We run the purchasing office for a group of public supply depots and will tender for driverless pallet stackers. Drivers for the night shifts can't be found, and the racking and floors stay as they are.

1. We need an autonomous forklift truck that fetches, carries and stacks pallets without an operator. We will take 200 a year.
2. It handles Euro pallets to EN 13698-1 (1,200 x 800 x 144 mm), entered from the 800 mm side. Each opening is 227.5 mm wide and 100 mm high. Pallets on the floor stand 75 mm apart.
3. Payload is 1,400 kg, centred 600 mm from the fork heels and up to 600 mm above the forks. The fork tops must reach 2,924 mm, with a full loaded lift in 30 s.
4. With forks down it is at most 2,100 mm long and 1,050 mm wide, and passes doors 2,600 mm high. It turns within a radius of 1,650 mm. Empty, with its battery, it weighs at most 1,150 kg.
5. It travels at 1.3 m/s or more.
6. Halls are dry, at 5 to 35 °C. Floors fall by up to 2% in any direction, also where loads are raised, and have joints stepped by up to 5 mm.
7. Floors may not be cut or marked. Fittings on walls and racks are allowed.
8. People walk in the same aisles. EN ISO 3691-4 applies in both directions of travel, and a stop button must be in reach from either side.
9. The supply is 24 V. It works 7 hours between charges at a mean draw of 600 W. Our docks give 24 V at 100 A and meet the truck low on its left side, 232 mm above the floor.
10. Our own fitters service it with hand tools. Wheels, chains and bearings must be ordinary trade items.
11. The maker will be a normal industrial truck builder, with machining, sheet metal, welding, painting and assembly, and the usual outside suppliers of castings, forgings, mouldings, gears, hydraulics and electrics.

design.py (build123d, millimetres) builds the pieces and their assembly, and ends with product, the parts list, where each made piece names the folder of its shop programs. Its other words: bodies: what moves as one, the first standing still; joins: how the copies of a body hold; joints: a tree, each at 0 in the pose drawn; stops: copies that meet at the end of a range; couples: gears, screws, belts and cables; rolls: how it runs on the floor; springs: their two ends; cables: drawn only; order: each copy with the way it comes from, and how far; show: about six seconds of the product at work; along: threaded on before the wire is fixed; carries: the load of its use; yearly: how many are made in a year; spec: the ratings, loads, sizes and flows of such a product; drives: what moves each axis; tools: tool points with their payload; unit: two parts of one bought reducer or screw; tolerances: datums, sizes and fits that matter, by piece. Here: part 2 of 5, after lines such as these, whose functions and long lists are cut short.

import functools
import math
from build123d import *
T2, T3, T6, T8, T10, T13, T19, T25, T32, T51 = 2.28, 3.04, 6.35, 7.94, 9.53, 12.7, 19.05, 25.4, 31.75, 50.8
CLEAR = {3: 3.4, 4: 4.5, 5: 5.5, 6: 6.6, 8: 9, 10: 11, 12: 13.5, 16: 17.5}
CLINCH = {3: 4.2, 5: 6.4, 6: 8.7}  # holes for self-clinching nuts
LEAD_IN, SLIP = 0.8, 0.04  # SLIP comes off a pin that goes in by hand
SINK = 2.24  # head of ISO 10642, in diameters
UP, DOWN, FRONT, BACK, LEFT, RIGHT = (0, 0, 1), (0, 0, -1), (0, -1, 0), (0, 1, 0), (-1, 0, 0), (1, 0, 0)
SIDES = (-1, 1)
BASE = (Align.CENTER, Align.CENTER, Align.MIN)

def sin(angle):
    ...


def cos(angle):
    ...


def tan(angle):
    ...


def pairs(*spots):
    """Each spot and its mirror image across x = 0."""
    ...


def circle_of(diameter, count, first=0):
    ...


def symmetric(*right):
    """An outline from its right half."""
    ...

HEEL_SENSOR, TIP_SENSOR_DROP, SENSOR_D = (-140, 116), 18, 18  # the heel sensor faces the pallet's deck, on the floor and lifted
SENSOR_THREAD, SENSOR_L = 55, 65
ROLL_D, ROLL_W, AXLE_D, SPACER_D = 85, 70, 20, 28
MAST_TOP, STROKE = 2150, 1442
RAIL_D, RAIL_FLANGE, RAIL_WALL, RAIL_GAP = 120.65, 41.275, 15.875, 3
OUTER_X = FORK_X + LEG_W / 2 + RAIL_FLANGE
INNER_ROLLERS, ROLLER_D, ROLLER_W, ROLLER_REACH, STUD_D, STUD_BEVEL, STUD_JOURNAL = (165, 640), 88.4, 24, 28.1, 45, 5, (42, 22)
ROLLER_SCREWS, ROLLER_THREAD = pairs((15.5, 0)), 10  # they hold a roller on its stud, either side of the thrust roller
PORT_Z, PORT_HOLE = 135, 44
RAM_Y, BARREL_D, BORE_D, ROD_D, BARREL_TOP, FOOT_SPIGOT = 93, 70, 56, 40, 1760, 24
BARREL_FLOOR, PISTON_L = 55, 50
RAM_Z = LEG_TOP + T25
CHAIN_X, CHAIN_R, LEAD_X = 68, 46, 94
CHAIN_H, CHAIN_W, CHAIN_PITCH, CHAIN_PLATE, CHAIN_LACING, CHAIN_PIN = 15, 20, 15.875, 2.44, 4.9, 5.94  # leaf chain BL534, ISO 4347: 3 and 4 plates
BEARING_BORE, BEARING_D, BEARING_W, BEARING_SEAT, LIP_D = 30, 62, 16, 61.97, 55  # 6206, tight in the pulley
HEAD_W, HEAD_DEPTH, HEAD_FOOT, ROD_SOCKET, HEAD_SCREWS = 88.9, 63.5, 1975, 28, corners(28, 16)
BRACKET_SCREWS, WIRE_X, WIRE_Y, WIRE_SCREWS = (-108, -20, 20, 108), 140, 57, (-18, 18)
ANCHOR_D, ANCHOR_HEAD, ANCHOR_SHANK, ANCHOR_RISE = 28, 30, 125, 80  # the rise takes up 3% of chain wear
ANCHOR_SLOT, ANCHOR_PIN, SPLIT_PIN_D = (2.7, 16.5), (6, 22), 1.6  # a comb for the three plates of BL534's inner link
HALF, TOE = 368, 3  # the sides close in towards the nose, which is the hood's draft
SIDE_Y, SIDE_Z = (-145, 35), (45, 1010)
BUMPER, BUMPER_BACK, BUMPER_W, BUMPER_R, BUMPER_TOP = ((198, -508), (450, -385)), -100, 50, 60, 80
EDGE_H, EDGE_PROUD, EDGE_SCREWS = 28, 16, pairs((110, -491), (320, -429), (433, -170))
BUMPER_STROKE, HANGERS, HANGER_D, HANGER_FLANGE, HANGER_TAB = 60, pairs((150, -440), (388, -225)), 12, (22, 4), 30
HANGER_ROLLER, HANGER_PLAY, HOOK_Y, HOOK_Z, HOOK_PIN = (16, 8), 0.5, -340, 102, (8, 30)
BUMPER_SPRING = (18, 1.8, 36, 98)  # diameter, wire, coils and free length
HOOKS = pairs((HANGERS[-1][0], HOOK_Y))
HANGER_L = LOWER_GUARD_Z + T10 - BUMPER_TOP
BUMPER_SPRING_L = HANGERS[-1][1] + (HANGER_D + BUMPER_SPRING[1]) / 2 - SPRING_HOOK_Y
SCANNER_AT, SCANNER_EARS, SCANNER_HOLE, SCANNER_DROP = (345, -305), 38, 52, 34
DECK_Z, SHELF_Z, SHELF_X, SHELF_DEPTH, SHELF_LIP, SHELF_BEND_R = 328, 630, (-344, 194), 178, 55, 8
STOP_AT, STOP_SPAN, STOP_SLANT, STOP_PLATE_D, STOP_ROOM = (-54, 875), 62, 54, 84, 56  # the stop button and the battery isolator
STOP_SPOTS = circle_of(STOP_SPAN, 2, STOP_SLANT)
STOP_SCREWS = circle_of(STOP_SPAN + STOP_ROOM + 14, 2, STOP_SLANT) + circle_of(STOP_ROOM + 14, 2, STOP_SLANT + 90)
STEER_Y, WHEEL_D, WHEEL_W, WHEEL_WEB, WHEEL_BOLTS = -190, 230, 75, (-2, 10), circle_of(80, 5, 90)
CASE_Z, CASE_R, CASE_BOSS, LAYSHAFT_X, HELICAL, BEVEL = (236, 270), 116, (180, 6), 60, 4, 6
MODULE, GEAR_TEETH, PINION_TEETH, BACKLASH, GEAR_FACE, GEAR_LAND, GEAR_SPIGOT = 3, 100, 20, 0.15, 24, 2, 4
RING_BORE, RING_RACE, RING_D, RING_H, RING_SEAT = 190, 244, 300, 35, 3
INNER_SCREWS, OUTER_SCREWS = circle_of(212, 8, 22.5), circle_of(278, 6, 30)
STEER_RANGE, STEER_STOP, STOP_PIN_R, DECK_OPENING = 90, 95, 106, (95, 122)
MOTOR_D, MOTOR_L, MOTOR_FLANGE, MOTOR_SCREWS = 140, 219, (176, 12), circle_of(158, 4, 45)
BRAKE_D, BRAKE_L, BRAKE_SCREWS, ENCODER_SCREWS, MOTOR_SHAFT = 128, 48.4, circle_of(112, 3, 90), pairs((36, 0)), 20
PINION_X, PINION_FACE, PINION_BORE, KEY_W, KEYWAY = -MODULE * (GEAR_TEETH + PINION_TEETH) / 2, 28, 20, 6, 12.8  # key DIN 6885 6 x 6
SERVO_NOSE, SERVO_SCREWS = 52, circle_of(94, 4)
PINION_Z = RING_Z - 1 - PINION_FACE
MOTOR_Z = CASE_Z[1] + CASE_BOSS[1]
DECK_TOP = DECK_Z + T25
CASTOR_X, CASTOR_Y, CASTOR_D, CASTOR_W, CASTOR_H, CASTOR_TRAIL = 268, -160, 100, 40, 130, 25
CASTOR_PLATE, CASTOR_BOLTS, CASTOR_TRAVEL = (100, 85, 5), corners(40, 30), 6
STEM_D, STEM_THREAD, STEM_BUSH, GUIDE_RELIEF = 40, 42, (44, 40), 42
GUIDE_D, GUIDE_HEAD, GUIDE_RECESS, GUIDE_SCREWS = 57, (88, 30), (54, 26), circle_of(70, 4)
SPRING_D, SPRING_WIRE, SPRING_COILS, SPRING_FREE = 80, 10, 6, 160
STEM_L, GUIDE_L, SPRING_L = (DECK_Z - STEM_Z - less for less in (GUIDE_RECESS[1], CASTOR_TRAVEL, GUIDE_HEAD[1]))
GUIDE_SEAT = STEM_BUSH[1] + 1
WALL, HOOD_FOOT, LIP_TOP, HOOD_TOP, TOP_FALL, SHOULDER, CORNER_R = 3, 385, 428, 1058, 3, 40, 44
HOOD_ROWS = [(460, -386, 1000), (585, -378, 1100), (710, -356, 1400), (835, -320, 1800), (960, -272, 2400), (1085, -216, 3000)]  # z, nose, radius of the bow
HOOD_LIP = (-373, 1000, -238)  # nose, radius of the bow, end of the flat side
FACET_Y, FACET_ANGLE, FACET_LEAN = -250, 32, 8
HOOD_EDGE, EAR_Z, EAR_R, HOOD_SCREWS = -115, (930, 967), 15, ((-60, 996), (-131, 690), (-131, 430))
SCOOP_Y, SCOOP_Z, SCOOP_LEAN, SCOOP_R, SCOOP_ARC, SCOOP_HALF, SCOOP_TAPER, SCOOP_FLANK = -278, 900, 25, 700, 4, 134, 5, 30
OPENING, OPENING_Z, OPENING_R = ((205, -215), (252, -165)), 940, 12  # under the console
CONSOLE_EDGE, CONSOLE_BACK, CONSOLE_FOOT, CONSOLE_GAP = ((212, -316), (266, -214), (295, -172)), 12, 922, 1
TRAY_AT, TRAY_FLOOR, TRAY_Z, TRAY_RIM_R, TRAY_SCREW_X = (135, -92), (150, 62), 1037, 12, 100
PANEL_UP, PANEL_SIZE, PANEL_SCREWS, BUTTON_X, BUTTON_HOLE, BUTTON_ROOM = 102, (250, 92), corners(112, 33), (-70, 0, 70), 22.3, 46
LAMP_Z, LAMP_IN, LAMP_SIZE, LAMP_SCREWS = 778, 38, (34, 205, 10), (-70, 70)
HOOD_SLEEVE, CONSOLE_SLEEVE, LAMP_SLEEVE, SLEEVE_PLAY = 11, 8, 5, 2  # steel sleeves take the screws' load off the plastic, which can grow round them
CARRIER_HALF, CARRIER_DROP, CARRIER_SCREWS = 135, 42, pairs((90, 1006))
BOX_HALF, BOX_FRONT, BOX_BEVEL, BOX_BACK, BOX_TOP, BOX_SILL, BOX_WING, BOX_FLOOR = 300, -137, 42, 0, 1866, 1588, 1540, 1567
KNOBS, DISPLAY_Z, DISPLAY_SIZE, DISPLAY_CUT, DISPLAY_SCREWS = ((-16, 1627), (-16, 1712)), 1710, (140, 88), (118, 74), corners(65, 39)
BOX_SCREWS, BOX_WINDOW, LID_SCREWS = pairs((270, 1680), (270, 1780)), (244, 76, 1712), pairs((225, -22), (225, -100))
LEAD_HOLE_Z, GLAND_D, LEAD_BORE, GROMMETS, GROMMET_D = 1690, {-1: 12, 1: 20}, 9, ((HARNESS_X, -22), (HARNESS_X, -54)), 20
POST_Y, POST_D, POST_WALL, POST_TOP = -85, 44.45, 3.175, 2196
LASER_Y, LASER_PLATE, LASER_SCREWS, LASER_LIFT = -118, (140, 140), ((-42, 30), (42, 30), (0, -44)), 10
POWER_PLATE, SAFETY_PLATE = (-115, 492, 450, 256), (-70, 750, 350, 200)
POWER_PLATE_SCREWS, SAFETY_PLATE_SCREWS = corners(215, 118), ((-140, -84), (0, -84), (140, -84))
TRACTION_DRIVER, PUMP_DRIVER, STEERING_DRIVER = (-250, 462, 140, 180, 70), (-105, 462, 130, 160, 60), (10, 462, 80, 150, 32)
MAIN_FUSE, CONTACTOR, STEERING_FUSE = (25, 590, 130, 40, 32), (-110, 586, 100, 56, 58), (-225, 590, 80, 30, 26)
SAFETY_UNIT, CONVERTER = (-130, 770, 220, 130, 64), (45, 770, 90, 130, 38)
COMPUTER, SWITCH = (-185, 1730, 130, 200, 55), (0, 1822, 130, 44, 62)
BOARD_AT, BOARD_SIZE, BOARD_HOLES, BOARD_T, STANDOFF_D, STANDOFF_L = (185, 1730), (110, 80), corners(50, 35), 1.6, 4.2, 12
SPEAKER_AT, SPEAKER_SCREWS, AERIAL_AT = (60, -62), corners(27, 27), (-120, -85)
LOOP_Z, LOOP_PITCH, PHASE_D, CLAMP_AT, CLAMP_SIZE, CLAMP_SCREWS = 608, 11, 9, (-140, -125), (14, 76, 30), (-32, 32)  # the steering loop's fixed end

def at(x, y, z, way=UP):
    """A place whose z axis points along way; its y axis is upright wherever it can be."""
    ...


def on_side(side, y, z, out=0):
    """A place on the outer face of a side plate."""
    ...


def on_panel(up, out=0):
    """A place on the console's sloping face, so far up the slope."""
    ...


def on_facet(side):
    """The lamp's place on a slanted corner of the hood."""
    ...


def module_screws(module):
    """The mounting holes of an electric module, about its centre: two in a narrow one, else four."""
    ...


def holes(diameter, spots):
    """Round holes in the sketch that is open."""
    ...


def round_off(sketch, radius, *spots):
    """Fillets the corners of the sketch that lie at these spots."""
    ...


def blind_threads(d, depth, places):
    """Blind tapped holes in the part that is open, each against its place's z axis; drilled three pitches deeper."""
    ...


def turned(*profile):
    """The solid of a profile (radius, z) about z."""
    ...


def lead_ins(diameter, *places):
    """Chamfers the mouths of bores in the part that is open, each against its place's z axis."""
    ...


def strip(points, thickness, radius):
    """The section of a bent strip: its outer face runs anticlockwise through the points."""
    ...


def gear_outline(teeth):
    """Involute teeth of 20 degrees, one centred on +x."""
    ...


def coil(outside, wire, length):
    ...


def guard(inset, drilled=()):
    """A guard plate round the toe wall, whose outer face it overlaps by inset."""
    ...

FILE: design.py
def make_lower_guard():
    x, y = SCANNER_AT
    with BuildPart() as plate:
        add(guard(0, [(SCANNER_HOLE, pairs((x, y))), (5, pairs((x - SCANNER_EARS, y), (x + SCANNER_EARS, y))), (6, HOOKS)]))
        with BuildSketch():  # the bumper's hangers roll in these, and their ends stop it
            with Locations(*[(u, v + BUMPER_STROKE / 2) for u, v in HANGERS]):
                SlotOverall(BUMPER_STROKE + HANGER_ROLLER[0], HANGER_ROLLER[0] + HANGER_PLAY, rotation=90)
        extrude(amount=T10, mode=Mode.SUBTRACT)
    return plate.part


def bumper_band(outside, inside):
    """A band along the bumper, between two distances in from the rail's outer edge."""
    with BuildSketch() as band:
        for inset, mode in ((outside, Mode.ADD), (inside, Mode.SUBTRACT)):
            with BuildSketch(mode=mode) as s:
                Polygon(*symmetric(*BUMPER, (BUMPER[1][0], 200)), align=None)
                round_off(s, BUMPER_R, *pairs(*BUMPER))
                if inset:
                    offset(amount=-inset)
        with Locations((0, BUMPER_BACK)):
            Rectangle(1200, 600, align=(Align.CENTER, Align.MIN), mode=Mode.SUBTRACT)
        fillet(band.vertices().group_by(Axis.Y)[-1], 12)
    return band.sketch


def make_bumper_rail():
    with BuildPart() as rail:
        with BuildSketch():
            add(bumper_band(0, BUMPER_W))
            for x, y in HANGERS:  # tabs under the guard
                outward = Vector(0, -1) if abs(x) < BUMPER[0][0] else Vector(math.copysign(1, x), 0)
                SlotCenterPoint(Vector(x, y) + outward * 22, (x, y), HANGER_TAB)
            holes(CLEAR[8], HANGERS)
            holes(CLEAR[5], EDGE_SCREWS)
        extrude(amount=T6)
    return rail.part


def make_bumper_hanger():
    """From the rail: a foot, a waist for the spring's hook, a collar under the guard and a neck for the roller."""
    r, (flange, thick), neck = HANGER_D / 2, HANGER_FLANGE, HANGER_L - T10 - HANGER_PLAY
    with BuildPart() as hanger:
        add(turned((0, 0), (flange / 2, 0), (flange / 2, thick), (r, thick), (r, neck - thick), (flange / 2, neck - thick), (flange / 2, neck),
                   (r - SLIP / 2, neck), (r - SLIP / 2, HANGER_L - 0.5), (r - SLIP / 2 - 0.5, HANGER_L), (0, HANGER_L)))
        blind_threads(8, 12, [at(0, 0, 0, DOWN), at(0, 0, HANGER_L)])
    return hanger.part


def make_bumper_spring():
    outside, wire = BUMPER_SPRING[:2]
    with BuildPart() as spring:
        add(coil(outside, wire, BUMPER_SPRING_L))
        with Locations(*[(0, 0, z) for z in ((outside - wire) / 2, BUMPER_SPRING_L - (outside - wire) / 2)]):
            Cylinder(outside / 2 - wire, 2 * outside, rotation=(90, 0, 0), mode=Mode.SUBTRACT)
    return spring.part


def make_battery_shelf():
    """Origin: the middle of the edge that is welded to the bulkhead, on the underside."""
    with BuildPart() as shelf:
        with BuildSketch(Plane.YZ):
            add(strip([(-SHELF_DEPTH, SHELF_LIP), (-SHELF_DEPTH, 0), (0, 0)], T6, SHELF_BEND_R))
        extrude(amount=(SHELF_X[1] - SHELF_X[0]) / 2, both=True)
        with BuildSketch(Plane.XZ.offset(SHELF_DEPTH)):
            with Locations(*[(SAFETY_PLATE[0] + x - sum(SHELF_X) / 2, SAFETY_PLATE[1] + z - SHELF_Z) for x, z in SAFETY_PLATE_SCREWS]):
                Circle(3)
        extrude(amount=-T6, mode=Mode.SUBTRACT)
        with BuildSketch():  # a straight driver reaches the screws of the slewing bearing and the servo
            with Locations(*[(x - sum(SHELF_X) / 2, STEER_Y + y) for x, y in (*OUTER_SCREWS[:3], (PINION_X, SERVO_SCREWS[1][1]))]):
                Circle(10)
            with Locations(*[(CLAMP_AT[0] - sum(SHELF_X) / 2, CLAMP_AT[1] + y) for y in CLAMP_SCREWS]):
                Circle(2.5)
        extrude(amount=T6, mode=Mode.SUBTRACT)
    return shelf.part


def make_castor_guide():
    """Origin: its lower end, which stops the castor's foot."""
    body, head, seat, recess, relief = (d / 2 for d in (GUIDE_D, GUIDE_HEAD[0], STEM_BUSH[0], GUIDE_RECESS[0], GUIDE_RELIEF))
    under, floor = GUIDE_L - GUIDE_HEAD[1], GUIDE_L - GUIDE_RECESS[1]
    with BuildPart() as guide:
        add(turned((seat, 0), (body - 1, 0), (body, 1), (body, under), (head, under), (head, GUIDE_L - 1), (head - 1, GUIDE_L), (recess, GUIDE_L),
                   (recess, floor), (seat, floor), (seat, floor - GUIDE_SEAT), (relief, floor - GUIDE_SEAT), (relief, GUIDE_SEAT), (seat, GUIDE_SEAT)))
        lead_ins(STEM_BUSH[0], at(0, 0, floor), at(0, 0, 0, DOWN))
        blind_threads(10, 18, [Pos(x, y, GUIDE_L) for x, y in GUIDE_SCREWS])
    return guide.part


def make_castor_stem():
    with BuildPart() as stem:
        Cylinder((STEM_D - SLIP) / 2, STEM_L, align=BASE)
        chamfer(stem.edges().filter_by(GeomType.CIRCLE), 1)
        blind_threads(16, STEM_THREAD, [at(0, 0, 0, DOWN), at(0, 0, STEM_L)])
    return stem.part


def castor_plate(hole, thickness):
    with BuildPart() as plate:
        with BuildSketch():
            RectangleRounded(*CASTOR_PLATE[:2], 7.5)
            holes(hole, CASTOR_BOLTS)
        extrude(amount=thickness)
    return plate.part


def make_castor_foot():
    with BuildPart() as foot:
        add(castor_plate(8, T19))
        with Locations(at(0, 0, 0, DOWN)):
            CounterSinkHole(CLEAR[16] / 2, SINK * 16 / 2, counter_sink_angle=90)
    return foot.part


def make_castor_shim():
    return castor_plate(CLEAR[8], T2)


def make_castor_spring():
    return coil(SPRING_D, SPRING_WIRE, SPRING_L)


# ---------------------------------------------------------------- steering gears


def make_steering_gear():
    top = GEAR_FACE + GEAR_LAND
    with BuildPart() as gear:
        extrude(gear_outline(GEAR_TEETH), amount=GEAR_FACE, dir=UP)
        Cylinder(CASE_R, top, align=BASE)  # bears on the inner ring only
        with BuildSketch(Plane.XZ):
            Polygon((0, top), (RING_BORE / 2 - 0.02, top), (RING_BORE / 2 - 0.02, top + GEAR_SPIGOT - 0.8), (RING_BORE / 2 - 0.82, top + GEAR_SPIGOT),
                    (0, top + GEAR_SPIGOT), align=None)
        revolve(axis=Axis.Z)
        Hole(CASE_BOSS[0] / 2)
        chamfer(gear.faces().sort_by(Axis.Z)[0].inner_wires().edges(), 1)
        with Locations(*INNER_SCREWS):
            Hole(CLEAR[10] / 2)
    return gear.part


def make_steering_pinion():
    with BuildPart() as pinion:
        with BuildSketch():
            add(gear_outline(PINION_TEETH))
            Circle(PINION_BORE / 2, mode=Mode.SUBTRACT)
            Rectangle(KEYWAY, KEY_W, align=(Align.MIN, Align.CENTER), mode=Mode.SUBTRACT)
        extrude(amount=PINION_FACE, dir=UP)
        lead_ins(PINION_BORE, at(0, 0, PINION_FACE))
    return pinion.part


# ---------------------------------------------------------------- hood and console


def hood_plan(nose, bow, facet_y, inset, back, lean=0):
    """A level section of the hood, inset from its outer skin: flat sides, slanted corners and a bowed front that leans back by lean."""
    side = lambda y: HALF + WALL + y * tan(TOE) - inset / cos(TOE)
    centre, radius, slope = nose + bow, bow - inset / cos(lean), tan(FACET_ANGLE)
    facet = HALF + WALL + facet_y * (tan(TOE) - slope) - inset / cos(FACET_ANGLE)  # x of the corner's line at y = 0
    y1 = (side(0) - facet) / (slope - tan(TOE))
    a, b, c = 1 + slope ** 2, facet * slope - centre, facet ** 2 + centre ** 2 - radius ** 2
    y2 = (-b - math.sqrt(b * b - a * c)) / a
    x2 = facet + y2 * slope
    with BuildSketch() as s:
        with BuildLine():
            Polyline(*symmetric((x2, y2), (side(y1), y1), (side(back), back)))
            ThreePointArc((-x2, y2), (0, centre - radius), (x2, y2))
        make_face()
        fillet(s.vertices().filter_by(lambda v: v.Y < back - 1), CORNER_R - inset)
    return s.sketch


def scoop(inset):
    """The hollow that holds the button panel and fades out down the hood's front."""
    centre = (SCOOP_Y + SCOOP_R * cos(SCOOP_LEAN), SCOOP_Z - SCOOP_R * sin(SCOOP_LEAN))
    with BuildPart() as hollow:
        with BuildSketch(Plane.YZ):
            with BuildLine():
                arc = CenterArc(centre, SCOOP_R - inset, 180 - SCOOP_LEAN, SCOOP_ARC)
                up, down = PolarLine(arc @ 0, 300, 90 - SCOOP_LEAN), PolarLine(arc @ 1, 300, direction=arc % 1)
                Polyline(up @ 1, (-500, (up @ 1).Y), (-500, (down @ 1).Y), down @ 1)
            make_face()
        extrude(amount=300, both=True)
        for s in SIDES:
            slope = tan(SCOOP_FLANK)
            normal = Vector(-s * slope, slope * sin(SCOOP_LEAN) * tan(SCOOP_TAPER) - cos(SCOOP_LEAN),
                            sin(SCOOP_LEAN) + slope * cos(SCOOP_LEAN) * tan(SCOOP_TAPER)).normalized()
            split(bisect_by=Plane(Vector(s * SCOOP_HALF, SCOOP_Y, SCOOP_Z) - normal * inset, z_dir=normal))
    return hollow.part


@functools.cache
def hood_body(inset, foot=HOOD_FOOT):
    """The solid inside a skin that lies inset from the hood's outer one."""
    back, rows = SIDE_Y[1] + 20 + inset, []
    for k, (z, nose, bow) in enumerate(HOOD_ROWS):
        below, above = HOOD_ROWS[max(k - 1, 0)], HOOD_ROWS[min(k + 1, len(HOOD_ROWS) - 1)]
        lean = math.degrees(math.atan2(above[1] - below[1], above[0] - below[0]))
        rows.append(Pos(0, 0, z) * hood_plan(nose, bow, FACET_Y + (z - HOOD_ROWS[0][0]) * tan(FACET_LEAN), inset, back, lean))
    lip = Pos(0, 0, LIP_TOP) * hood_plan(*HOOD_LIP, inset, back)
    with BuildPart() as body:
        loft(rows)
        split(bisect_by=Plane((0, 0, HOOD_TOP - inset), z_dir=(0, -sin(TOP_FALL), cos(TOP_FALL))), keep=Keep.BOTTOM)
        fillet(body.faces().sort_by(Axis.Z)[-1].edges().filter_by(lambda e: e.center().Y < back - 1), SHOULDER - inset)
        loft([lip, rows[0]], ruled=True)
        extrude(lip, amount=LIP_TOP - foot + inset, dir=DOWN)
        add(scoop(inset), mode=Mode.SUBTRACT)
    return body.part


def hood_holes():
    """Place and diameter of each hole through the hood."""
    return ([(on_side(s, y, z, WALL), HOOD_SLEEVE + SLEEVE_PLAY) for s in SIDES for y, z in HOOD_SCREWS] + [(on_facet(s), 8) for s in SIDES]
            + [(on_facet(s) * Pos(0, v), LAMP_SLEEVE + 1) for s in SIDES for v in LAMP_SCREWS])


def side_cut_place(side):
    """A side is cut square to the other one, on which the hood then lies."""
    return at(side * (HALF + WALL + HOOD_EDGE * tan(TOE)), HOOD_EDGE, 0, (side * cos(TOE), sin(TOE), 0))


def side_cut(side):
    """A side is cut back under its ear."""
    back = SIDE_Y[1] + 25
    outline = [(side * (y - HOOD_EDGE), z) for y, z in ((HOOD_EDGE, HOOD_FOOT - 20), (HOOD_EDGE, EAR_Z[0]), (back, EAR_Z[1]), (back, HOOD_FOOT - 20))]
    with BuildSketch() as s:
        Polygon(*outline, align=None)
        round_off(s, EAR_R, outline[1])
    return s.sketch


def top_cut():
    """The opening under the console, and the notch round the mast."""
    notch = (OUTER_X + 4, CONSOLE_BACK)
    with BuildSketch() as s:
        Polygon(*symmetric((OPENING[0][0], OPENING[0][1] - 30), *OPENING, (OPENING[1][0], CONSOLE_BACK), notch, (notch[0], SIDE_Y[1] + 25)), align=None)
        round_off(s, OPENING_R, *pairs(OPENING[1], notch))
    return s.sketch


def front_cut():
    with BuildSketch() as s:
        with Locations((0, OPENING_Z)):
            RectangleRounded(2 * OPENING[0][0], HOOD_TOP + 30 - OPENING_Z, OPENING_R, align=(Align.CENTER, Align.MIN))
    return s.sketch


def make_hood():
    with BuildPart() as hood:
        add(hood_body(0))
        add(hood_body(WALL), mode=Mode.SUBTRACT)
        split(bisect_by=Plane.XZ.offset(-SIDE_Y[1]))
        for s in SIDES:
            extrude(side_cut_place(s) * side_cut(s), amount=10 * WALL, both=True, mode=Mode.SUBTRACT)
        extrude(Pos(0, 0, HOOD_TOP - SHOULDER) * top_cut(), amount=2 * SHOULDER, dir=UP, mode=Mode.SUBTRACT)
        extrude(Plane.XZ * front_cut(), amount=400, dir=FRONT, mode=Mode.SUBTRACT)
        for place, diameter in hood_holes():
            with Locations(place):
                Cylinder(diameter / 2, 4 * WALL, mode=Mode.SUBTRACT)
    return hood.part


@functools.cache
def console_body(inset):
    """The solid inside a skin that lies inset from the console's outer one, with its two trays."""
    grow, rise = inset * tan(22.5), 40
    with BuildPart() as body:
        add(hood_body(inset - CONSOLE_GAP - WALL))
        for x, y in pairs(TRAY_AT):
            for spread in (0, rise):
                with BuildSketch(Plane((x, y, TRAY_Z - inset + spread))):
                    RectangleRounded(*(v + 2 * (grow + spread) for v in TRAY_FLOOR), 14 + grow + spread)
            loft(ruled=True, mode=Mode.SUBTRACT)
        top = body.faces().filter_by(lambda f: len(f.inner_wires()) == 2)[0]
        fillet([edge for rim in top.inner_wires() for edge in rim.edges()], TRAY_RIM_R - inset)
    return body.part


CONSOLE_TOP = Location((0, 0, HOOD_TOP + CONSOLE_GAP + WALL), (TOP_FALL, 0, 0))
CONSOLE_SCREWS = [Pos(x, y, TRAY_Z) for x, y in pairs((TRAY_SCREW_X, TRAY_AT[1]))] + [on_panel(PANEL_UP) * Pos(x, y) for x, y in PANEL_SCREWS]


def console_outline():
    """Seen square to the top."""
    with BuildSketch() as s:
        Polygon(*symmetric(*CONSOLE_EDGE, (CONSOLE_EDGE[-1][0], CONSOLE_BACK + 30)), align=None)
        round_off(s, 30, *pairs(*CONSOLE_EDGE[1:]))
    return s.sketch


def console_holes():
    """Place and diameter of each hole through the console: the two screws that locate it, those under the panel, and room for the three buttons."""
    screws = [(place, CONSOLE_SLEEVE + (0.2 if k < 2 else SLEEVE_PLAY)) for k, place in enumerate(CONSOLE_SCREWS)]
    return screws + [(on_panel(PANEL_UP) * Pos(x, 0), BUTTON_ROOM) for x in BUTTON_X]


def make_console():
    with BuildPart() as console:
        add(console_body(0))
        add(console_body(WALL), mode=Mode.SUBTRACT)
        extrude(CONSOLE_TOP * console_outline(), amount=200, both=True, mode=Mode.INTERSECT)
        split(bisect_by=Plane.XY.offset(CONSOLE_FOOT))
        split(bisect_by=Plane.XZ.offset(-CONSOLE_BACK))
        for place, diameter in console_holes():
            with Locations(place):
                Cylinder(diameter / 2, 4 * WALL, mode=Mode.SUBTRACT)
    return console.part


def make_console_carrier():
    """Origin: on the bulkhead's face, level with the top."""
    top = TRAY_Z - WALL
    slope = Pos(0, 0, -top) * on_panel(PANEL_UP, -WALL)
    low = (slope * Pos(0, -PANEL_SIZE[1] / 2 + 2)).position
    with BuildPart() as carrier:
        with BuildSketch(Plane.YZ):
            add(strip([(0, -CARRIER_DROP), (0, 0), (low.Y - low.Z * tan(SCOOP_LEAN), 0), (low.Y, low.Z)], T3, T3))
        extrude(amount=CARRIER_HALF, both=True)
        with BuildSketch(Plane(slope)):
            SlotCenterToCenter(BUTTON_X[-1] - BUTTON_X[0], BUTTON_ROOM + 2)
            with Locations(*PANEL_SCREWS):
                Circle(CLINCH[5] / 2)
        with BuildSketch():
            with Locations(*pairs((TRAY_SCREW_X, TRAY_AT[1]))):
                Circle(CLINCH[5] / 2)
        with BuildSketch(Plane.XZ):
            with Locations(*[(x, z - top) for x, z in CARRIER_SCREWS]):
                Circle(CLINCH[6] / 2)
        extrude(amount=T3 + 1, both=True, mode=Mode.SUBTRACT)
    return carrier.part


def make_button_panel():
    with BuildPart() as panel:
        with BuildSketch():
            RectangleRounded(*PANEL_SIZE, 14)
            holes(BUTTON_HOLE, [(x, 0) for x in BUTTON_X])
            holes(CLEAR[5], PANEL_SCREWS)
        extrude(amount=T2)
    return panel.part


def make_stop_plate():
    with BuildPart() as plate:
        with BuildSketch():
            SlotCenterToCenter(STOP_SPAN, STOP_PLATE_D, rotation=STOP_SLANT)
            holes(BUTTON_HOLE, STOP_SPOTS)
            holes(CLEAR[5], STOP_SCREWS)
        extrude(amount=T2)
    return plate.part


# ---------------------------------------------------------------- control box, post and mounting plates


def box_plan(inset):
    """The control box in plan, anticlockwise from its left rear corner."""
    half, front, bevel = BOX_HALF - inset, BOX_FRONT + inset, BOX_BEVEL - inset * (2 - math.sqrt(2))
    return symmetric((-half, BOX_BACK), (-half, front + bevel), (bevel - half, front))


def make_box_chassis():
    """Back, tray, top flange and two side flanges from one blank. Origin: the middle of the tray's rear edge, on the underside."""
    half, high, bend, front = BOX_HALF - T2, BOX_TOP - BOX_FLOOR, 2 * T3, BOX_FRONT + T2 + 1 - T13
    wide = half - bend - T3  # the tray and the top stop short of the side bends
    with BuildPart() as chassis:
        with BuildSketch(Plane.YZ):
            add(strip([(front + 25, 0), (0, 0), (0, high), (front + 10, high)], T3, T3))
        extrude(amount=wide, both=True)
        with BuildSketch(Plane.YZ):  # the lip closes the gap under the shell
            add(strip([(front, 34), (front, 0), (front + 25, 0)], T3, T3))
        extrude(amount=BOX_HALF - BOX_BEVEL - 4, both=True)
        with BuildSketch():
            for s in SIDES:
                Polygon((s * (wide + 1), front + 49), (s * (wide - 40), front + 8), (s * (wide + 1), front + 8), align=None)
        extrude(amount=2 * high, both=True, mode=Mode.SUBTRACT)
        with BuildSketch(Plane.XY.offset(bend + 2 * T3)):
            add(strip([(half, -48), (half, 0), (-half, 0), (-half, -48)], T3, T3))
        extrude(amount=KNOBS[1][1] + 50 - BOX_FLOOR - bend - 2 * T3, dir=UP)
        with BuildSketch(Plane.XZ.shift_origin((0, 0, -BOX_FLOOR))):
            with Locations((0, BOX_WINDOW[2])):
                RectangleRounded(*BOX_WINDOW[:2], 8)
            for diameter, spots in ((CLEAR[8], BOX_SCREWS), (STANDOFF_D, [(BOARD_AT[0] + x, BOARD_AT[1] + z) for x, z in BOARD_HOLES]),
                                    (CLINCH[5], [(m[0] + x, m[1] + z) for m in (COMPUTER, SWITCH) for x, z in module_screws(m)])):
                with Locations(*spots):
                    Circle(diameter / 2)
        extrude(amount=T3, mode=Mode.SUBTRACT)
        with BuildSketch(Plane((0, -T13, 0))):
            with Locations(*GROMMETS):
                Circle(GROMMET_D / 2)
            with Locations(AERIAL_AT):
                Circle(6.25)
            with Locations(SPEAKER_AT):
                with Locations(*SPEAKER_SCREWS):
                    Circle(CLEAR[4] / 2)
                with Locations((0, 0), *circle_of(30, 6)):
                    Circle(5)
        extrude(amount=T3, mode=Mode.SUBTRACT)
        with BuildSketch(Plane((0, -T13, high))):
            with Locations(*LID_SCREWS):
                Circle(CLINCH[6] / 2)
            with Locations((0, POST_Y)):
                Circle(GROMMET_D / 2)
        extrude(amount=-T3, mode=Mode.SUBTRACT)
        with Locations(*[(0, y - T13, z - BOX_FLOOR) for y, z in KNOBS]):
            Cylinder(CLINCH[6] / 2, 2 * BOX_HALF, rotation=(0, 90, 0), mode=Mode.SUBTRACT)
    return chassis.part


def make_box_shell():
    """Origin: on the box's centre line at y = 0, level with the lower edge of its face."""
    plan, drop, land = box_plan(0), BOX_WING - BOX_SILL, 8
    with BuildPart() as shell:
        with BuildSketch(Plane.XY.offset(drop)):
            add(strip(plan, T2, T2))
        extrude(amount=BOX_TOP - 0.5 - BOX_WING, dir=UP)
        with Locations((0, BOX_FRONT, 0)):  # the sides reach lower than the face, and the slanted corners fall to them
            Box(2 * (BOX_HALF - BOX_BEVEL), 4 * T2, -drop, align=(Align.CENTER, Align.CENTER, Align.MAX), mode=Mode.SUBTRACT)
        for s in SIDES:
            corner, face = (Vector(-s * x, y) for x, y in plan[1:3])
            along, width = (face - corner).normalized(), (face - corner).length
            with BuildSketch(Plane(corner, x_dir=along, z_dir=along.cross(Vector(UP)))):
                Polygon((land, drop), (width + land, drop), (width + land, 0), (width - land, 0), align=None)
            extrude(amount=4 * T2, both=True, mode=Mode.SUBTRACT)
        with BuildSketch(Plane.XZ.offset(-BOX_FRONT)):
            with Locations((0, DISPLAY_Z - BOX_SILL)):
                RectangleRounded(*DISPLAY_CUT, 2)
                with Locations(*DISPLAY_SCREWS):
                    Circle(CLINCH[3] / 2)
        extrude(amount=-T2, mode=Mode.SUBTRACT)
        with Locations(*[(0, y, z - BOX_SILL) for y, z in KNOBS]):
            Cylinder(CLEAR[6] / 2 + 0.2, 2 * BOX_HALF + 2, rotation=(0, 90, 0), mode=Mode.SUBTRACT)
    return shell.part


def make_box_lid():
    plan = box_plan(0)
    with BuildPart() as lid:
        with BuildSketch() as s:
            Polygon((-BOX_HALF, T13), *plan[1:-1], (BOX_HALF, T13), align=None)
            fillet(s.vertices(), 2 * T2)
            holes(CLEAR[6], LID_SCREWS)
            holes(30, [(0, POST_Y)])
        extrude(amount=T6)
    return lid.part


def make_post():
    with BuildPart() as post:
        Cylinder(POST_D / 2, POST_TOP - BOX_TOP - T6, align=BASE)
        Hole(POST_D / 2 - POST_WALL)
    return post.part


def make_laser_plate():
    with BuildPart() as plate:
        with BuildSketch():
            RectangleRounded(*LASER_PLATE, 25)
            holes(CLEAR[5], LASER_SCREWS)
            holes(GROMMET_D, [(0, POST_Y - LASER_Y)])
        extrude(amount=T6)
    return plate.part


def mounting_plate(size, screws, modules):
    with BuildPart() as plate:
        with BuildSketch():
            RectangleRounded(*size[2:], 6)
            holes(CLEAR[6], screws)
            holes(5, [(m[0] - size[0] + x, m[1] - size[1] + z) for m in modules for x, z in module_screws(m)])
        extrude(amount=T6)
    return plate.part


POWER_MODULES, SAFETY_MODULES = (TRACTION_DRIVER, PUMP_DRIVER, STEERING_DRIVER, MAIN_FUSE, CONTACTOR, STEERING_FUSE), (SAFETY_UNIT, CONVERTER)


def make_power_plate():
    return mounting_plate(POWER_PLATE, POWER_PLATE_SCREWS, POWER_MODULES)


def make_safety_plate():
    return mounting_plate(SAFETY_PLATE, SAFETY_PLATE_SCREWS, SAFETY_MODULES)


def make_interface_board():
    with BuildPart() as board:
        with BuildSketch():
            Rectangle(*BOARD_SIZE)
            holes(3.2, BOARD_HOLES)
        extrude(amount=BOARD_T)
    return board.part


# ---------------------------------------------------------------- standard parts

CAP_HEAD = {4: (7, 3), 5: (8.5, 4), 6: (10, 5), 8: (13, 6), 10: (16, 8), 12: (18, 10), 16: (24, 14)}  # ISO 4762: head, key
BUTTON_HEAD = {3: (5.7, 1.65, 2), 4: (7.6, 2.2, 2.5), 5: (9.5, 2.75, 3), 6: (10.5, 3.3, 4), 8: (14, 4.4, 5)}  # ISO 7380: head, height, key


def screw(head, d, length, key):
    """A socket screw from its head's profile, which runs from the shank to the top."""
    top = head[-1][1]
    with BuildPart() as part:
        add(turned((0, -length), (d / 2 - 0.5, -length), (d / 2, 0.5 - length), *head, (0, top)))
        with BuildSketch(Plane.XY.offset(top)):
            RegularPolygon(key / 2, 6, major_radius=False)
        extrude(amount=-0.6 * key, mode=Mode.SUBTRACT)
    return part.part


@functools.cache
def make_cap_screw(d, length):
    r, key = CAP_HEAD[d][0] / 2, CAP_HEAD[d][1]
    return screw([(d / 2, 0), (r, 0), (r, 0.9 * d), (r - 0.1 * d, d)], d, length, key)


@functools.cache
def make_button_screw(d, length):
    head, high, key = BUTTON_HEAD[d]
    return screw([(d / 2, 0), (head / 2, 0), (head / 2, 0.15 * high), (0.42 * head, 0.6 * high), (0.65 * key, high)], d, length, key)


def make_countersunk_screw(d, length):
    return screw([(d / 2, (1 - SINK) * d / 2), (SINK * d / 2, 0)], d, length, {5: 3, 10: 6, 12: 8, 16: 10}[d])


def make_set_screw(d, length):
    return screw([(d / 2, 0)], d, length, d / 2)


def make_shoulder_screw(d, length, thread):
    """ISO 7379, from the shoulder's foot."""
    return screw([(thread / 2, 0), (d / 2, 0), (d / 2, length), (6.5, length), (6.5, length + 5.5)], thread, 11, 4)


def make_hex_screw(d, length, across, height):
    with BuildPart() as part:
        add(turned((0, -length), (d / 2 - 0.5, -length), (d / 2, 0.5 - length), (d / 2, 0), (0, 0)))
        with BuildSketch():
            RegularPolygon(across / 2, 6, major_radius=False)
        extrude(amount=height)
    return part.part


def make_nut(d, across, height):
    with BuildPart() as nut:
        with BuildSketch():
            RegularPolygon(across / 2, 6, major_radius=False)
            holes(d, [(0, 0)])
        extrude(amount=height)
    return nut.part


def make_ring(outside, bore, height):
    """Washers, sleeves and standoffs."""
    with BuildPart() as ring:
        Cylinder(outside / 2, height, align=BASE)
        Hole(bore / 2)
    return ring.part


def make_shaft_circlip(groove, thickness, width, lug, lug_width, gap, hole):
    """DIN 471, in its groove."""
    inner, across = groove / 2, (gap + lug_width) / 2
    with BuildPart() as ring:
        with BuildSketch() as flat:
            with Locations((0, 0.2 * width)):
                Circle(inner + 0.8 * width)
            with Locations(*pairs((across, -0.6 * inner))):
                Rectangle(lug_width, inner + lug, align=(Align.CENTER, Align.MAX))
            Circle(inner + lug, mode=Mode.INTERSECT)
            Circle(inner, mode=Mode.SUBTRACT)
            Rectangle(gap, inner + 2 * lug, align=(Align.CENTER, Align.MAX), mode=Mode.SUBTRACT)
            fillet(flat.vertices(), 0.15 * width)
            holes(hole, pairs((across, -math.sqrt((inner + lug - hole) ** 2 - across ** 2))))
        extrude(amount=thickness)
    return ring.part


def make_bore_circlip(groove, thickness, width, lug, gap, hole):
    """DIN 472, in its groove."""
    outer, across = groove / 2, gap / 2 + hole
    reach = outer - lug + hole
    turn = math.degrees(math.asin(across / reach))
    with BuildPart() as ring:
        with BuildSketch() as flat:
            Circle(outer + width)
            holes(groove - 1.6 * width, [(0, -0.2 * width)])
            with Locations(Rot(0, 0, turn) * Pos(-gap / 4, -outer)):
                Rectangle(2 * hole + gap / 2, 2 * lug)
            mirror(about=Plane.YZ)
            Circle(outer, mode=Mode.INTERSECT)
            Rectangle(gap, groove, align=(Align.CENTER, Align.MAX), mode=Mode.SUBTRACT)
            fillet(flat.vertices(), 0.2 * width)
            holes(hole, pairs((across, -reach * cos(turn))))
        extrude(amount=thickness)
    return ring.part


def make_dowel(d, length):
    with BuildPart() as dowel:
        Cylinder(d / 2, length, align=BASE)
        chamfer(dowel.edges().filter_by(GeomType.CIRCLE), 0.1 * d)
    return dowel.part


def make_clinch_nut(d):
    """From the sheet's far face."""
    body, high = {3: (6.3, 1.5), 5: (8.7, 2), 6: (11, 4)}[d]
    return turned((d / 2, -0.9), (CLINCH[d] / 2, -0.9), (CLINCH[d] / 2, 0), (body / 2, 0), (body / 2, high), (d / 2, high))


PINION_KEY_L, BRAKE_KEY_L, KEY_DEPTH = 20, 18, 3.5
KEY_SEAT = Plane((PINION_BORE / 2 - KEY_DEPTH, 0, -PINION_FACE / 2), x_dir=UP, z_dir=RIGHT)
BRAKE_KEY_SEAT = Plane((MOTOR_SHAFT / 2 - KEY_DEPTH, 0, MOTOR_L + BRAKE_KEY_L / 2 + 1), x_dir=UP, z_dir=RIGHT)


def make_key(length):
    with BuildPart() as key:
        with BuildSketch():
            SlotOverall(length, KEY_W)
        extrude(amount=KEY_W)
        chamfer(key.faces().filter_by(Axis.Z).edges(), 0.3)
    return key.part


def race(r, z, depth):
    return [(r, z - depth), (r + depth, z), (r, z + depth)]


def make_bearing_inner_ring():
    return turned((BEARING_BORE / 2, 0), (20, 0), (20, 3), (23, 3), *race(23, BEARING_W / 2, 4), (23, BEARING_W - 3), (20, BEARING_W - 3), (20, BEARING_W),
                  (BEARING_BORE / 2, BEARING_W))


def make_bearing_outer_ring():
    return turned((BEARING_D / 2, 0), (BEARING_D / 2, BEARING_W), (23.05, BEARING_W), *race(23.05, BEARING_W / 2, 4)[::-1], (23.05, 0))


def make_roller_stud():
    """Its end and the weld in its bevel lie flush with the inner upright's web, where the carriage's thrust rollers run."""
    r, journal, end = (STUD_D - SLIP) / 2, STUD_JOURNAL[0] / 2, STUD_JOURNAL[1]
    with BuildPart() as stud:
        add(turned((0, -RAIL_WALL), (r - STUD_BEVEL, -RAIL_WALL), (r, STUD_BEVEL - RAIL_WALL), (r, 0), (31, 0), (31, 2), (journal, 2),
                   (journal, end - 1), (journal - 1, end), (0, end)))
        blind_threads(5, ROLLER_THREAD, [Pos(x, y, end) for x, y in ROLLER_SCREWS])
    return stud.part


def make_roller_hub():
    """Inner ring, cover and side thrust roller; they go on with the outer ring once the stud is welded and painted."""
    bore = STUD_JOURNAL[0] / 2 + 0.01
    with BuildPart() as hub:
        add(turned((0, 2), (28, 2), *race(28, 2 + ROLLER_W / 2, 5), (28, ROLLER_W + 2), (0, ROLLER_W + 2)))
        with Locations((0, 0, ROLLER_REACH - 14)):
            Cylinder(14, 18, rotation=(0, 90, 0))
        Cylinder(bore, STUD_JOURNAL[1] + 0.5, align=BASE, mode=Mode.SUBTRACT)
        with Locations(*[(x, y, ROLLER_W + 2) for x, y in ROLLER_SCREWS]):
            CounterSinkHole(CLEAR[5] / 2, SINK * 5 / 2, counter_sink_angle=90)
    return hub.part


def make_roller_ring():
    r, top = ROLLER_D / 2, ROLLER_W + 2
    return turned((28.05, 2.1), (r - 1.5, 2.1), (r, 3.6), (r, top - 1.5), (r - 1.5, top), (28.05, top), *race(28.05, 2 + ROLLER_W / 2, 5)[::-1])


def make_load_wheel_tread():
    with BuildPart() as tread:
        Cylinder(ROLL_D / 2, ROLL_W)
        chamfer(tread.edges().filter_by(GeomType.CIRCLE), 3)
        Hole(32)
    return tread.part


def make_load_wheel_core():
    half = ROLL_W / 2
    return turned((32, -half), (32, half), (15.05, half), *race(15.05, half - 7, 4)[::-1], *race(15.05, 7 - half, 4)[::-1], (15.05, -half))


def make_load_wheel_bearings():
    half = ROLL_W / 2
    return turned((AXLE_D / 2, -half), (15, -half), *race(15, 7 - half, 4), *race(15, half - 7, 4), (15, half), (AXLE_D / 2, half))


def make_castor_plate():
    with BuildPart() as plate:
        with Locations((0, 0, -CASTOR_PLATE[2])):
            add(castor_plate(CLEAR[8], CASTOR_PLATE[2]))
            add(turned((0, 0), (23, 0), (29, -5), (6, -5), (6, -16.1), (9, -16.1), (6, -19), (0, -19)))  # upper race and king pin
    return plate.part


def make_castor_fork():
    axle, top, half = CASTOR_D / 2 - CASTOR_H, -CASTOR_PLATE[2] - 11, CASTOR_W / 2 + 7
    with BuildPart() as fork:
        with BuildSketch(Plane.XZ):
            add(strip([(half, -CASTOR_H), (half, top), (-half, top), (-half, -CASTOR_H)], 5, 4))
        extrude(amount=CASTOR_D, both=True)
        with BuildSketch(Plane.YZ):
            Polygon((-32, top), (-32, top - 12), (CASTOR_TRAIL - 12, axle - 12), (CASTOR_TRAIL + 13, axle - 12), (CASTOR_TRAIL + 13, axle + 10),
                    (32, top - 12), (32, top), align=None)
        extrude(amount=CASTOR_D, both=True, mode=Mode.INTERSECT)
        add(turned((0, top), (32, top), (29, top + 5.95), (0, top + 5.95)))  # lower race
        Hole(6.05)
        with Locations(at(0, CASTOR_TRAIL, axle, RIGHT)):
            Cylinder(6, 2 * half)
            with Locations((0, 0, -half - 3), (0, 0, half + 3)):
                Cylinder(9, 6)
    return fork.part

def make_castor_wheel():
    with BuildPart() as wheel:
        Cylinder(CASTOR_D / 2, CASTOR_W)
        fillet(wheel.edges().filter_by(GeomType.CIRCLE), 4)
        with Locations((0, 0, -CASTOR_W / 2), (0, 0, CASTOR_W / 2)):
            Cylinder(34, 16, mode=Mode.SUBTRACT)
        Cylinder(14, CASTOR_W + 3.6)
        Hole(6.05)
    return wheel.part


def make_cylinder_barrel():
    r, top, gland = BARREL_D / 2, BARREL_TOP - RAM_Z, BARREL_FLOOR + PISTON_L + STROKE
    with BuildPart() as barrel:
        add(turned((0, -T25), (FOOT_SPIGOT / 2 - 1.2, -T25), (FOOT_SPIGOT / 2 - 0.2, 1 - T25), (FOOT_SPIGOT / 2 - 0.2, 0), (r, 0), (r, top - 2), (r - 2, top),
                   (ROD_D / 2 + 0.04, top),
                   (ROD_D / 2 + 0.04, gland), (BORE_D / 2, gland), (BORE_D / 2, BARREL_FLOOR), (0, BARREL_FLOOR)))
        with Locations(at(0, -r - 3, PORT_Z - RAM_Z, BACK)):
            Cylinder(15, 10, align=BASE)
            Cylinder(16.7 / 2, 14, align=BASE, mode=Mode.SUBTRACT)  # port G 3/8
            Cylinder(4, r + 3, align=BASE, mode=Mode.SUBTRACT)
        with Locations((0, 0, PORT_Z - RAM_Z - 6)):
            Cylinder(6, BARREL_FLOOR, align=BASE, mode=Mode.SUBTRACT)
        blind_threads(10, 20, [at(0, 0, -T25, DOWN)])
    return barrel.part


def make_cylinder_rod():
    top, r = HEAD_FOOT + ROD_SOCKET - RAM_Z - BARREL_FLOOR, ROD_D / 2
    return turned((0, 0), (BORE_D / 2 - 0.04, 0), (BORE_D / 2 - 0.04, PISTON_L), (r, PISTON_L), (r, top - 1), (r - 1, top), (0, top))


VALVE_Y, VALVE_L = RAM_Y - BARREL_D / 2 - 3, 90


def make_burst_valve():
    with BuildPart() as valve:
        add(turned((0, -12), (16.7 / 2, -12), (16.7 / 2, 0), (13, 0), (13, VALVE_L), (0, VALVE_L)))
        with Locations(Location((0, 0, VALVE_L - 13), (0, 90, 0))):  # banjo for the hose
            Cylinder(10, 30, align=BASE)
    return valve.part


CHAIN_END_LINKS = 4


def make_chain_end():
    """The first links of a leaf chain, from the anchor's pin upward: inner links of three plates, outer links of four."""
    with BuildPart() as chain:
        for link in range(CHAIN_END_LINKS):
            plates = 3 + link % 2
            with BuildSketch(*[Plane.YZ.offset((k - (plates - 1) / 2) * CHAIN_LACING) for k in range(plates)]):
                with Locations((0, (link + 0.5) * CHAIN_PITCH)):
                    SlotCenterToCenter(CHAIN_PITCH, CHAIN_H, rotation=90)
            extrude(amount=CHAIN_PLATE / 2, both=True)
        with Locations(*[(0, 0, (link + 1) * CHAIN_PITCH) for link in range(CHAIN_END_LINKS)]):
            Cylinder(CHAIN_PIN / 2, CHAIN_W, rotation=(0, 90, 0))
        Cylinder(ANCHOR_PIN[0] / 2, CHAIN_W, rotation=(0, 90, 0), mode=Mode.SUBTRACT)
    return chain.part


SPLIT_PIN_AT = ANCHOR_D + 1.7


def make_anchor_pin():
    """From under its head."""
    r, end = CHAIN_PIN / 2, SPLIT_PIN_AT + 3.3
    with BuildPart() as pin:
        add(turned((0, -2), (4.5, -2), (4.5, 0), (r, 0), (r, end - 0.6), (r - 0.6, end), (0, end)))
        with Locations((0, 0, SPLIT_PIN_AT)):
            Cylinder(SPLIT_PIN_D / 2, 2 * CHAIN_PIN, rotation=(90, 0, 0), mode=Mode.SUBTRACT)
    return pin.part


def make_split_pin():
    """ISO 1234, opened, from the middle of its pin."""
    wire, reach = 0.5, CHAIN_PIN / 2 + 0.3
    with BuildPart() as pin:
        with BuildSketch():
            Rectangle(2 * wire, 2 * reach + 2)
            with Locations((0, reach + 1.5)):
                Circle(1.35)
                Circle(1.35 - wire, mode=Mode.SUBTRACT)
            for s in SIDES:
                SlotCenterPoint((s * 2.5 * sin(60), -reach - 0.8 - 2.5 * cos(60)), (0, -reach - 0.8), wire)
        extrude(amount=wire, both=True)
    return pin.part


def make_wire_encoder():
    with BuildPart() as body:
        with Locations((0, 9, 0)):
            Box(58, 44, 66, align=BASE)
            fillet(body.edges().filter_by(Axis.Y), 4)
        with Locations((0, WIRE_Y - RAM_Y + CHAIN_R, 66)):
            Cylinder(5, 12, align=BASE)
        with Locations(at(0, 31, 36, BACK)):
            Cylinder(6, 8, align=BASE)
        blind_threads(6, 11, [at(x, 0, 0, DOWN) for x in WIRE_SCREWS])
    return body.part


def make_wire_end():
    return turned((0, -10), (3, -10), (3, 0), (6, 0), (6, 8), (2, 16), (0, 16))


def make_fork_sensor():
    return turned((0, 0), (SENSOR_D / 2, 0), (SENSOR_D / 2, -SENSOR_THREAD), (6, -SENSOR_THREAD), (6, -SENSOR_L), (0, -SENSOR_L))


def make_gearbox_case():
    """Origin: on the floor under the steering axis."""
    axle = WHEEL_D / 2
    with BuildPart() as case:
        with Locations((0, 0, CASE_Z[0])):
            Cylinder(CASE_R, CASE_Z[1] - CASE_Z[0], align=BASE)
            Cylinder(CASE_BOSS[0] / 2 - 0.03, MOTOR_Z - CASE_Z[0], align=BASE)
        with BuildSketch(Plane.YZ.offset(42)):
            Polygon(*symmetric((50, axle + 40), (38, CASE_Z[0])), align=None)
        extrude(amount=46)
        with Locations(at(42, 0, axle, RIGHT)):
            add(turned((20.05, 0), (75, 0), (75, 52), (60, 66), (0, 66), (0, 0)))
            add(turned((0, 0), (20.05, 0), (20.05, 6), (67, 6), (67, 48), (57, 58), (20.05, 58), (20.05, 62), (0, 62)), mode=Mode.SUBTRACT)  # oil bath
        with BuildSketch(Plane.XY.offset(CASE_Z[0] + 5)):
            Circle(15)
            with Locations((LAYSHAFT_X, 0)):
                Circle(49.5)
        extrude(amount=14, mode=Mode.SUBTRACT)
        with Locations((LAYSHAFT_X, 0, axle + 50)):
            Cylinder(10.55, CASE_Z[0] + 6 - axle - 50, align=BASE, mode=Mode.SUBTRACT)
        add(turned((0, CASE_Z[0] + 6), (12.05, CASE_Z[0] + 6), (12.05, MOTOR_Z - 3), (30, MOTOR_Z - 3), (30, MOTOR_Z), (0, MOTOR_Z)), mode=Mode.SUBTRACT)
        blind_threads(10, 19, [Pos(x, y, CASE_Z[1]) for x, y in INNER_SCREWS])
        blind_threads(8, 14, [Pos(x, y, MOTOR_Z) for x, y in MOTOR_SCREWS])
    return case.part


def make_gearbox_output():
    """Wheel hub and crown wheel, along z from the middle of the tread."""
    face, cone = WHEEL_WEB[1], lambda r: LAYSHAFT_X + r / BEVEL + 0.3
    with BuildPart() as output:
        add(turned((0, 0), (24.97, 0), (24.97, face), (52, face), (52, face + 15), (20, face + 15), (20, 48.1), (24, 48.1), (24, 74), (42, 74), (42, cone(42)),
                   (63, cone(63)),
                   (63, 84), (24, 84), (24, 99.9), (20, 99.9), (20, 103.5), (0, 103.5)))
        with Locations(*WHEEL_BOLTS):
            Cylinder(6, face + 15, align=BASE, mode=Mode.SUBTRACT)
    return output.part


def make_gearbox_layshaft():
    axle, low, r = WHEEL_D / 2, CASE_Z[0] + 5.1, LAYSHAFT_X * HELICAL / (HELICAL + 1) - 0.2
    return turned((0, axle + 43), (43 / BEVEL, axle + 43), (63 / BEVEL, axle + 63), (10.5, low), (r, low), (r, low + 13.8), (0, low + 13.8))


def motor_stub():
    with BuildPart() as stub:
        Cylinder(7, 18, align=BASE)
        split(bisect_by=Plane.YZ.offset(5.5), keep=Keep.BOTTOM)
    return stub.part


def make_gearbox_input():
    with BuildPart() as pinion:
        with Locations((0, 0, CASE_Z[0] + 5.1)):
            Cylinder(LAYSHAFT_X / (HELICAL + 1), MOTOR_Z - 3.1 - CASE_Z[0] - 5.1, align=BASE)
        with Locations((0, 0, MOTOR_Z - 21.1)):
            add(motor_stub(), mode=Mode.SUBTRACT)
    return pinion.part


TREAD_SEAT = [(95, -WHEEL_W / 2), (95, -20), (98, -20), (98, 20), (95, 20), (95, WHEEL_W / 2)]  # the tread is cast over a rib


def make_drive_wheel_rim():
    half, (back, face) = WHEEL_W / 2, WHEEL_WEB
    with BuildPart() as rim:
        add(turned((25, back), (80, back), (86, -half), *TREAD_SEAT, (86, half), (80, face), (25, face)))
        with Locations(*WHEEL_BOLTS):
            Cylinder(CLEAR[12] / 2, WHEEL_W, mode=Mode.SUBTRACT)
    return rim.part


def make_drive_wheel_tread():
    with BuildPart() as tread:
        Cylinder(WHEEL_D / 2, WHEEL_W)
        fillet(tread.edges().filter_by(GeomType.CIRCLE), 6)
        add(turned((0, -WHEEL_W / 2), *TREAD_SEAT, (0, WHEEL_W / 2)), mode=Mode.SUBTRACT)
    return tread.part


STOP_PIN = (0, STOP_PIN_R)


def make_slewing_inner_ring():
    r, top = RING_RACE / 2 - 0.05, RING_H - 2
    with BuildPart() as ring:
        add(turned((RING_BORE / 2, 0), (r - 3, 0), (r - 3, 4), (r, 4), *race(r, RING_H / 2, 7), (r, top), (RING_BORE / 2, top)))
        with Locations(*[(x, y, top) for x, y in INNER_SCREWS]):
            CounterBoreHole(CLEAR[10] / 2, 8.75, 11)
        blind_threads(12, 18, [Pos(*STOP_PIN, top)])
    return ring.part


def make_slewing_outer_ring():
    r = RING_RACE / 2
    with BuildPart() as ring:
        add(turned((r, 0), (RING_D / 2 - 0.05, 0), (RING_D / 2 - 0.05, RING_H - 1), (RING_D / 2 - 1, RING_H), (r, RING_H), *race(r, RING_H / 2, 7)[::-1]))
        with Locations(*OUTER_SCREWS):
            Hole(5)
    return ring.part


MOTOR_TERMINALS = (78, 0, 195)


def make_traction_motor_stator():
    r, bore = MOTOR_D / 2, MOTOR_SHAFT / 2 + 0.04
    with BuildPart() as stator:
        add(turned((bore, -3), (29.97, -3), (29.97, 0), (MOTOR_FLANGE[0] / 2, 0), (MOTOR_FLANGE[0] / 2, MOTOR_FLANGE[1]), (r, MOTOR_FLANGE[1]), (r, MOTOR_L),
                   (bore, MOTOR_L),
                   (bore, 192), (58, 192), (58, 165), (42.5, 165), (42.5, 55), (58, 55), (58, 25), (bore, 25)))
        with Locations(*[(0, 0, z) for z in range(50, 150, 16)]):  # cooling ribs
            add(make_ring(MOTOR_D + 2, MOTOR_D - 8, 7), mode=Mode.SUBTRACT)
        with Locations(MOTOR_TERMINALS):
            Box(16, 46, 40, align=(Align.CENTER, Align.CENTER, Align.MAX))
            with Locations((-8, 0, -20)):
                Box(10, 46, 40)
        with Locations(*MOTOR_SCREWS):
            Cylinder(CLEAR[8] / 2, MOTOR_FLANGE[1], align=BASE, mode=Mode.SUBTRACT)
        blind_threads(6, 14, [Pos(x, y, MOTOR_L) for x, y in BRAKE_SCREWS])
    return stator.part


def make_traction_motor_rotor():
    r, top = MOTOR_SHAFT / 2, MOTOR_L + BRAKE_L + 24
    with BuildPart() as rotor:
        add(turned((0, -3.1), (r, -3.1), (r, 25.1), (14, 25.1), (14, 55), (42, 55), (42, 165), (14, 165), (14, 191.9), (r, 191.9), (r, top), (0, top)))
        with Locations((0, 0, -21.1)):
            add(motor_stub())
        with BuildSketch(BRAKE_KEY_SEAT):
            SlotOverall(BRAKE_KEY_L, KEY_W)
        extrude(amount=KEY_W, mode=Mode.SUBTRACT)
    return rotor.part


def make_brake_body():
    with BuildPart() as body:
        add(turned((49, 0), (BRAKE_D / 2, 0), (BRAKE_D / 2, BRAKE_L - 1.3), (BRAKE_D / 2 - 1.3, BRAKE_L), (18, BRAKE_L), (18, 9.2), (49, 9.2)))
        with Locations(*BRAKE_SCREWS):
            Hole(3.2)
        blind_threads(4, 9, [Pos(x, y, BRAKE_L) for x, y in ENCODER_SCREWS])
    return body.part


def make_brake_disc():
    bore = MOTOR_SHAFT / 2 + 0.01
    with BuildPart() as disc:
        add(turned((bore, 0.1), (48, 0.1), (48, 9.1), (17, 9.1), (17, 20), (bore, 20)))
        Box(KEYWAY, KEY_W, 20, align=(Align.MIN, Align.CENTER, Align.MIN), mode=Mode.SUBTRACT)
    return disc.part


HUB_SCREW_Z = 14


def make_wheel_encoder_body():
    with BuildPart() as body:
        with BuildSketch():
            SlotOverall(84, 22)
            holes(CLEAR[4], ENCODER_SCREWS)
        extrude(amount=3)
        Cylinder(29, 30, align=BASE)
        Cylinder(14.15, 26, align=BASE, mode=Mode.SUBTRACT)
        with Locations(at(0, 0, HUB_SCREW_Z, FRONT)):  # for the key
            Cylinder(2.5, 30, align=BASE, mode=Mode.SUBTRACT)
    return body.part


def make_wheel_encoder_hub():
    bore = MOTOR_SHAFT / 2 + 0.01
    with BuildPart() as hub:
        add(turned((bore, 2), (14, 2), (14, 24), (bore, 24)))
        with Locations(at(0, 0, HUB_SCREW_Z, FRONT)):
            Cylinder(1.5, 15, align=BASE, mode=Mode.SUBTRACT)
    return hub.part


SERVO_DROP, SERVO_TOP, SERVO_PLUGS = DECK_TOP - PINION_Z - PINION_FACE, 186, {"angle": 168, "motor": 135, "encoder": 102}


def make_steering_servo():
    with BuildPart() as servo:
        with BuildSketch():
            RectangleRounded(80, 80, 5, rotation=45)
            holes(CLEAR[6], SERVO_SCREWS)
        extrude(amount=10)
        add(turned((0, 4 - SERVO_DROP), (SERVO_NOSE / 2 - 1, 4 - SERVO_DROP), (SERVO_NOSE / 2 - 0.03, 5 - SERVO_DROP), (SERVO_NOSE / 2 - 0.03, 0), (35, 0),
                   (35, 80), (0, 80)))
        with BuildSketch(Plane.XY.offset(80)):
            RectangleRounded(60, 60, 14)
        extrude(amount=SERVO_TOP - 80)
        with Locations(*[at(0, -30, z, FRONT) for z in SERVO_PLUGS.values()]):
            Cylinder(9, 10, align=BASE)
        add(turned((0, -SERVO_DROP), (13.05, -SERVO_DROP), (13.05, 15), (24, 15), (24, 30), (0, 30)), mode=Mode.SUBTRACT)
    return servo.part
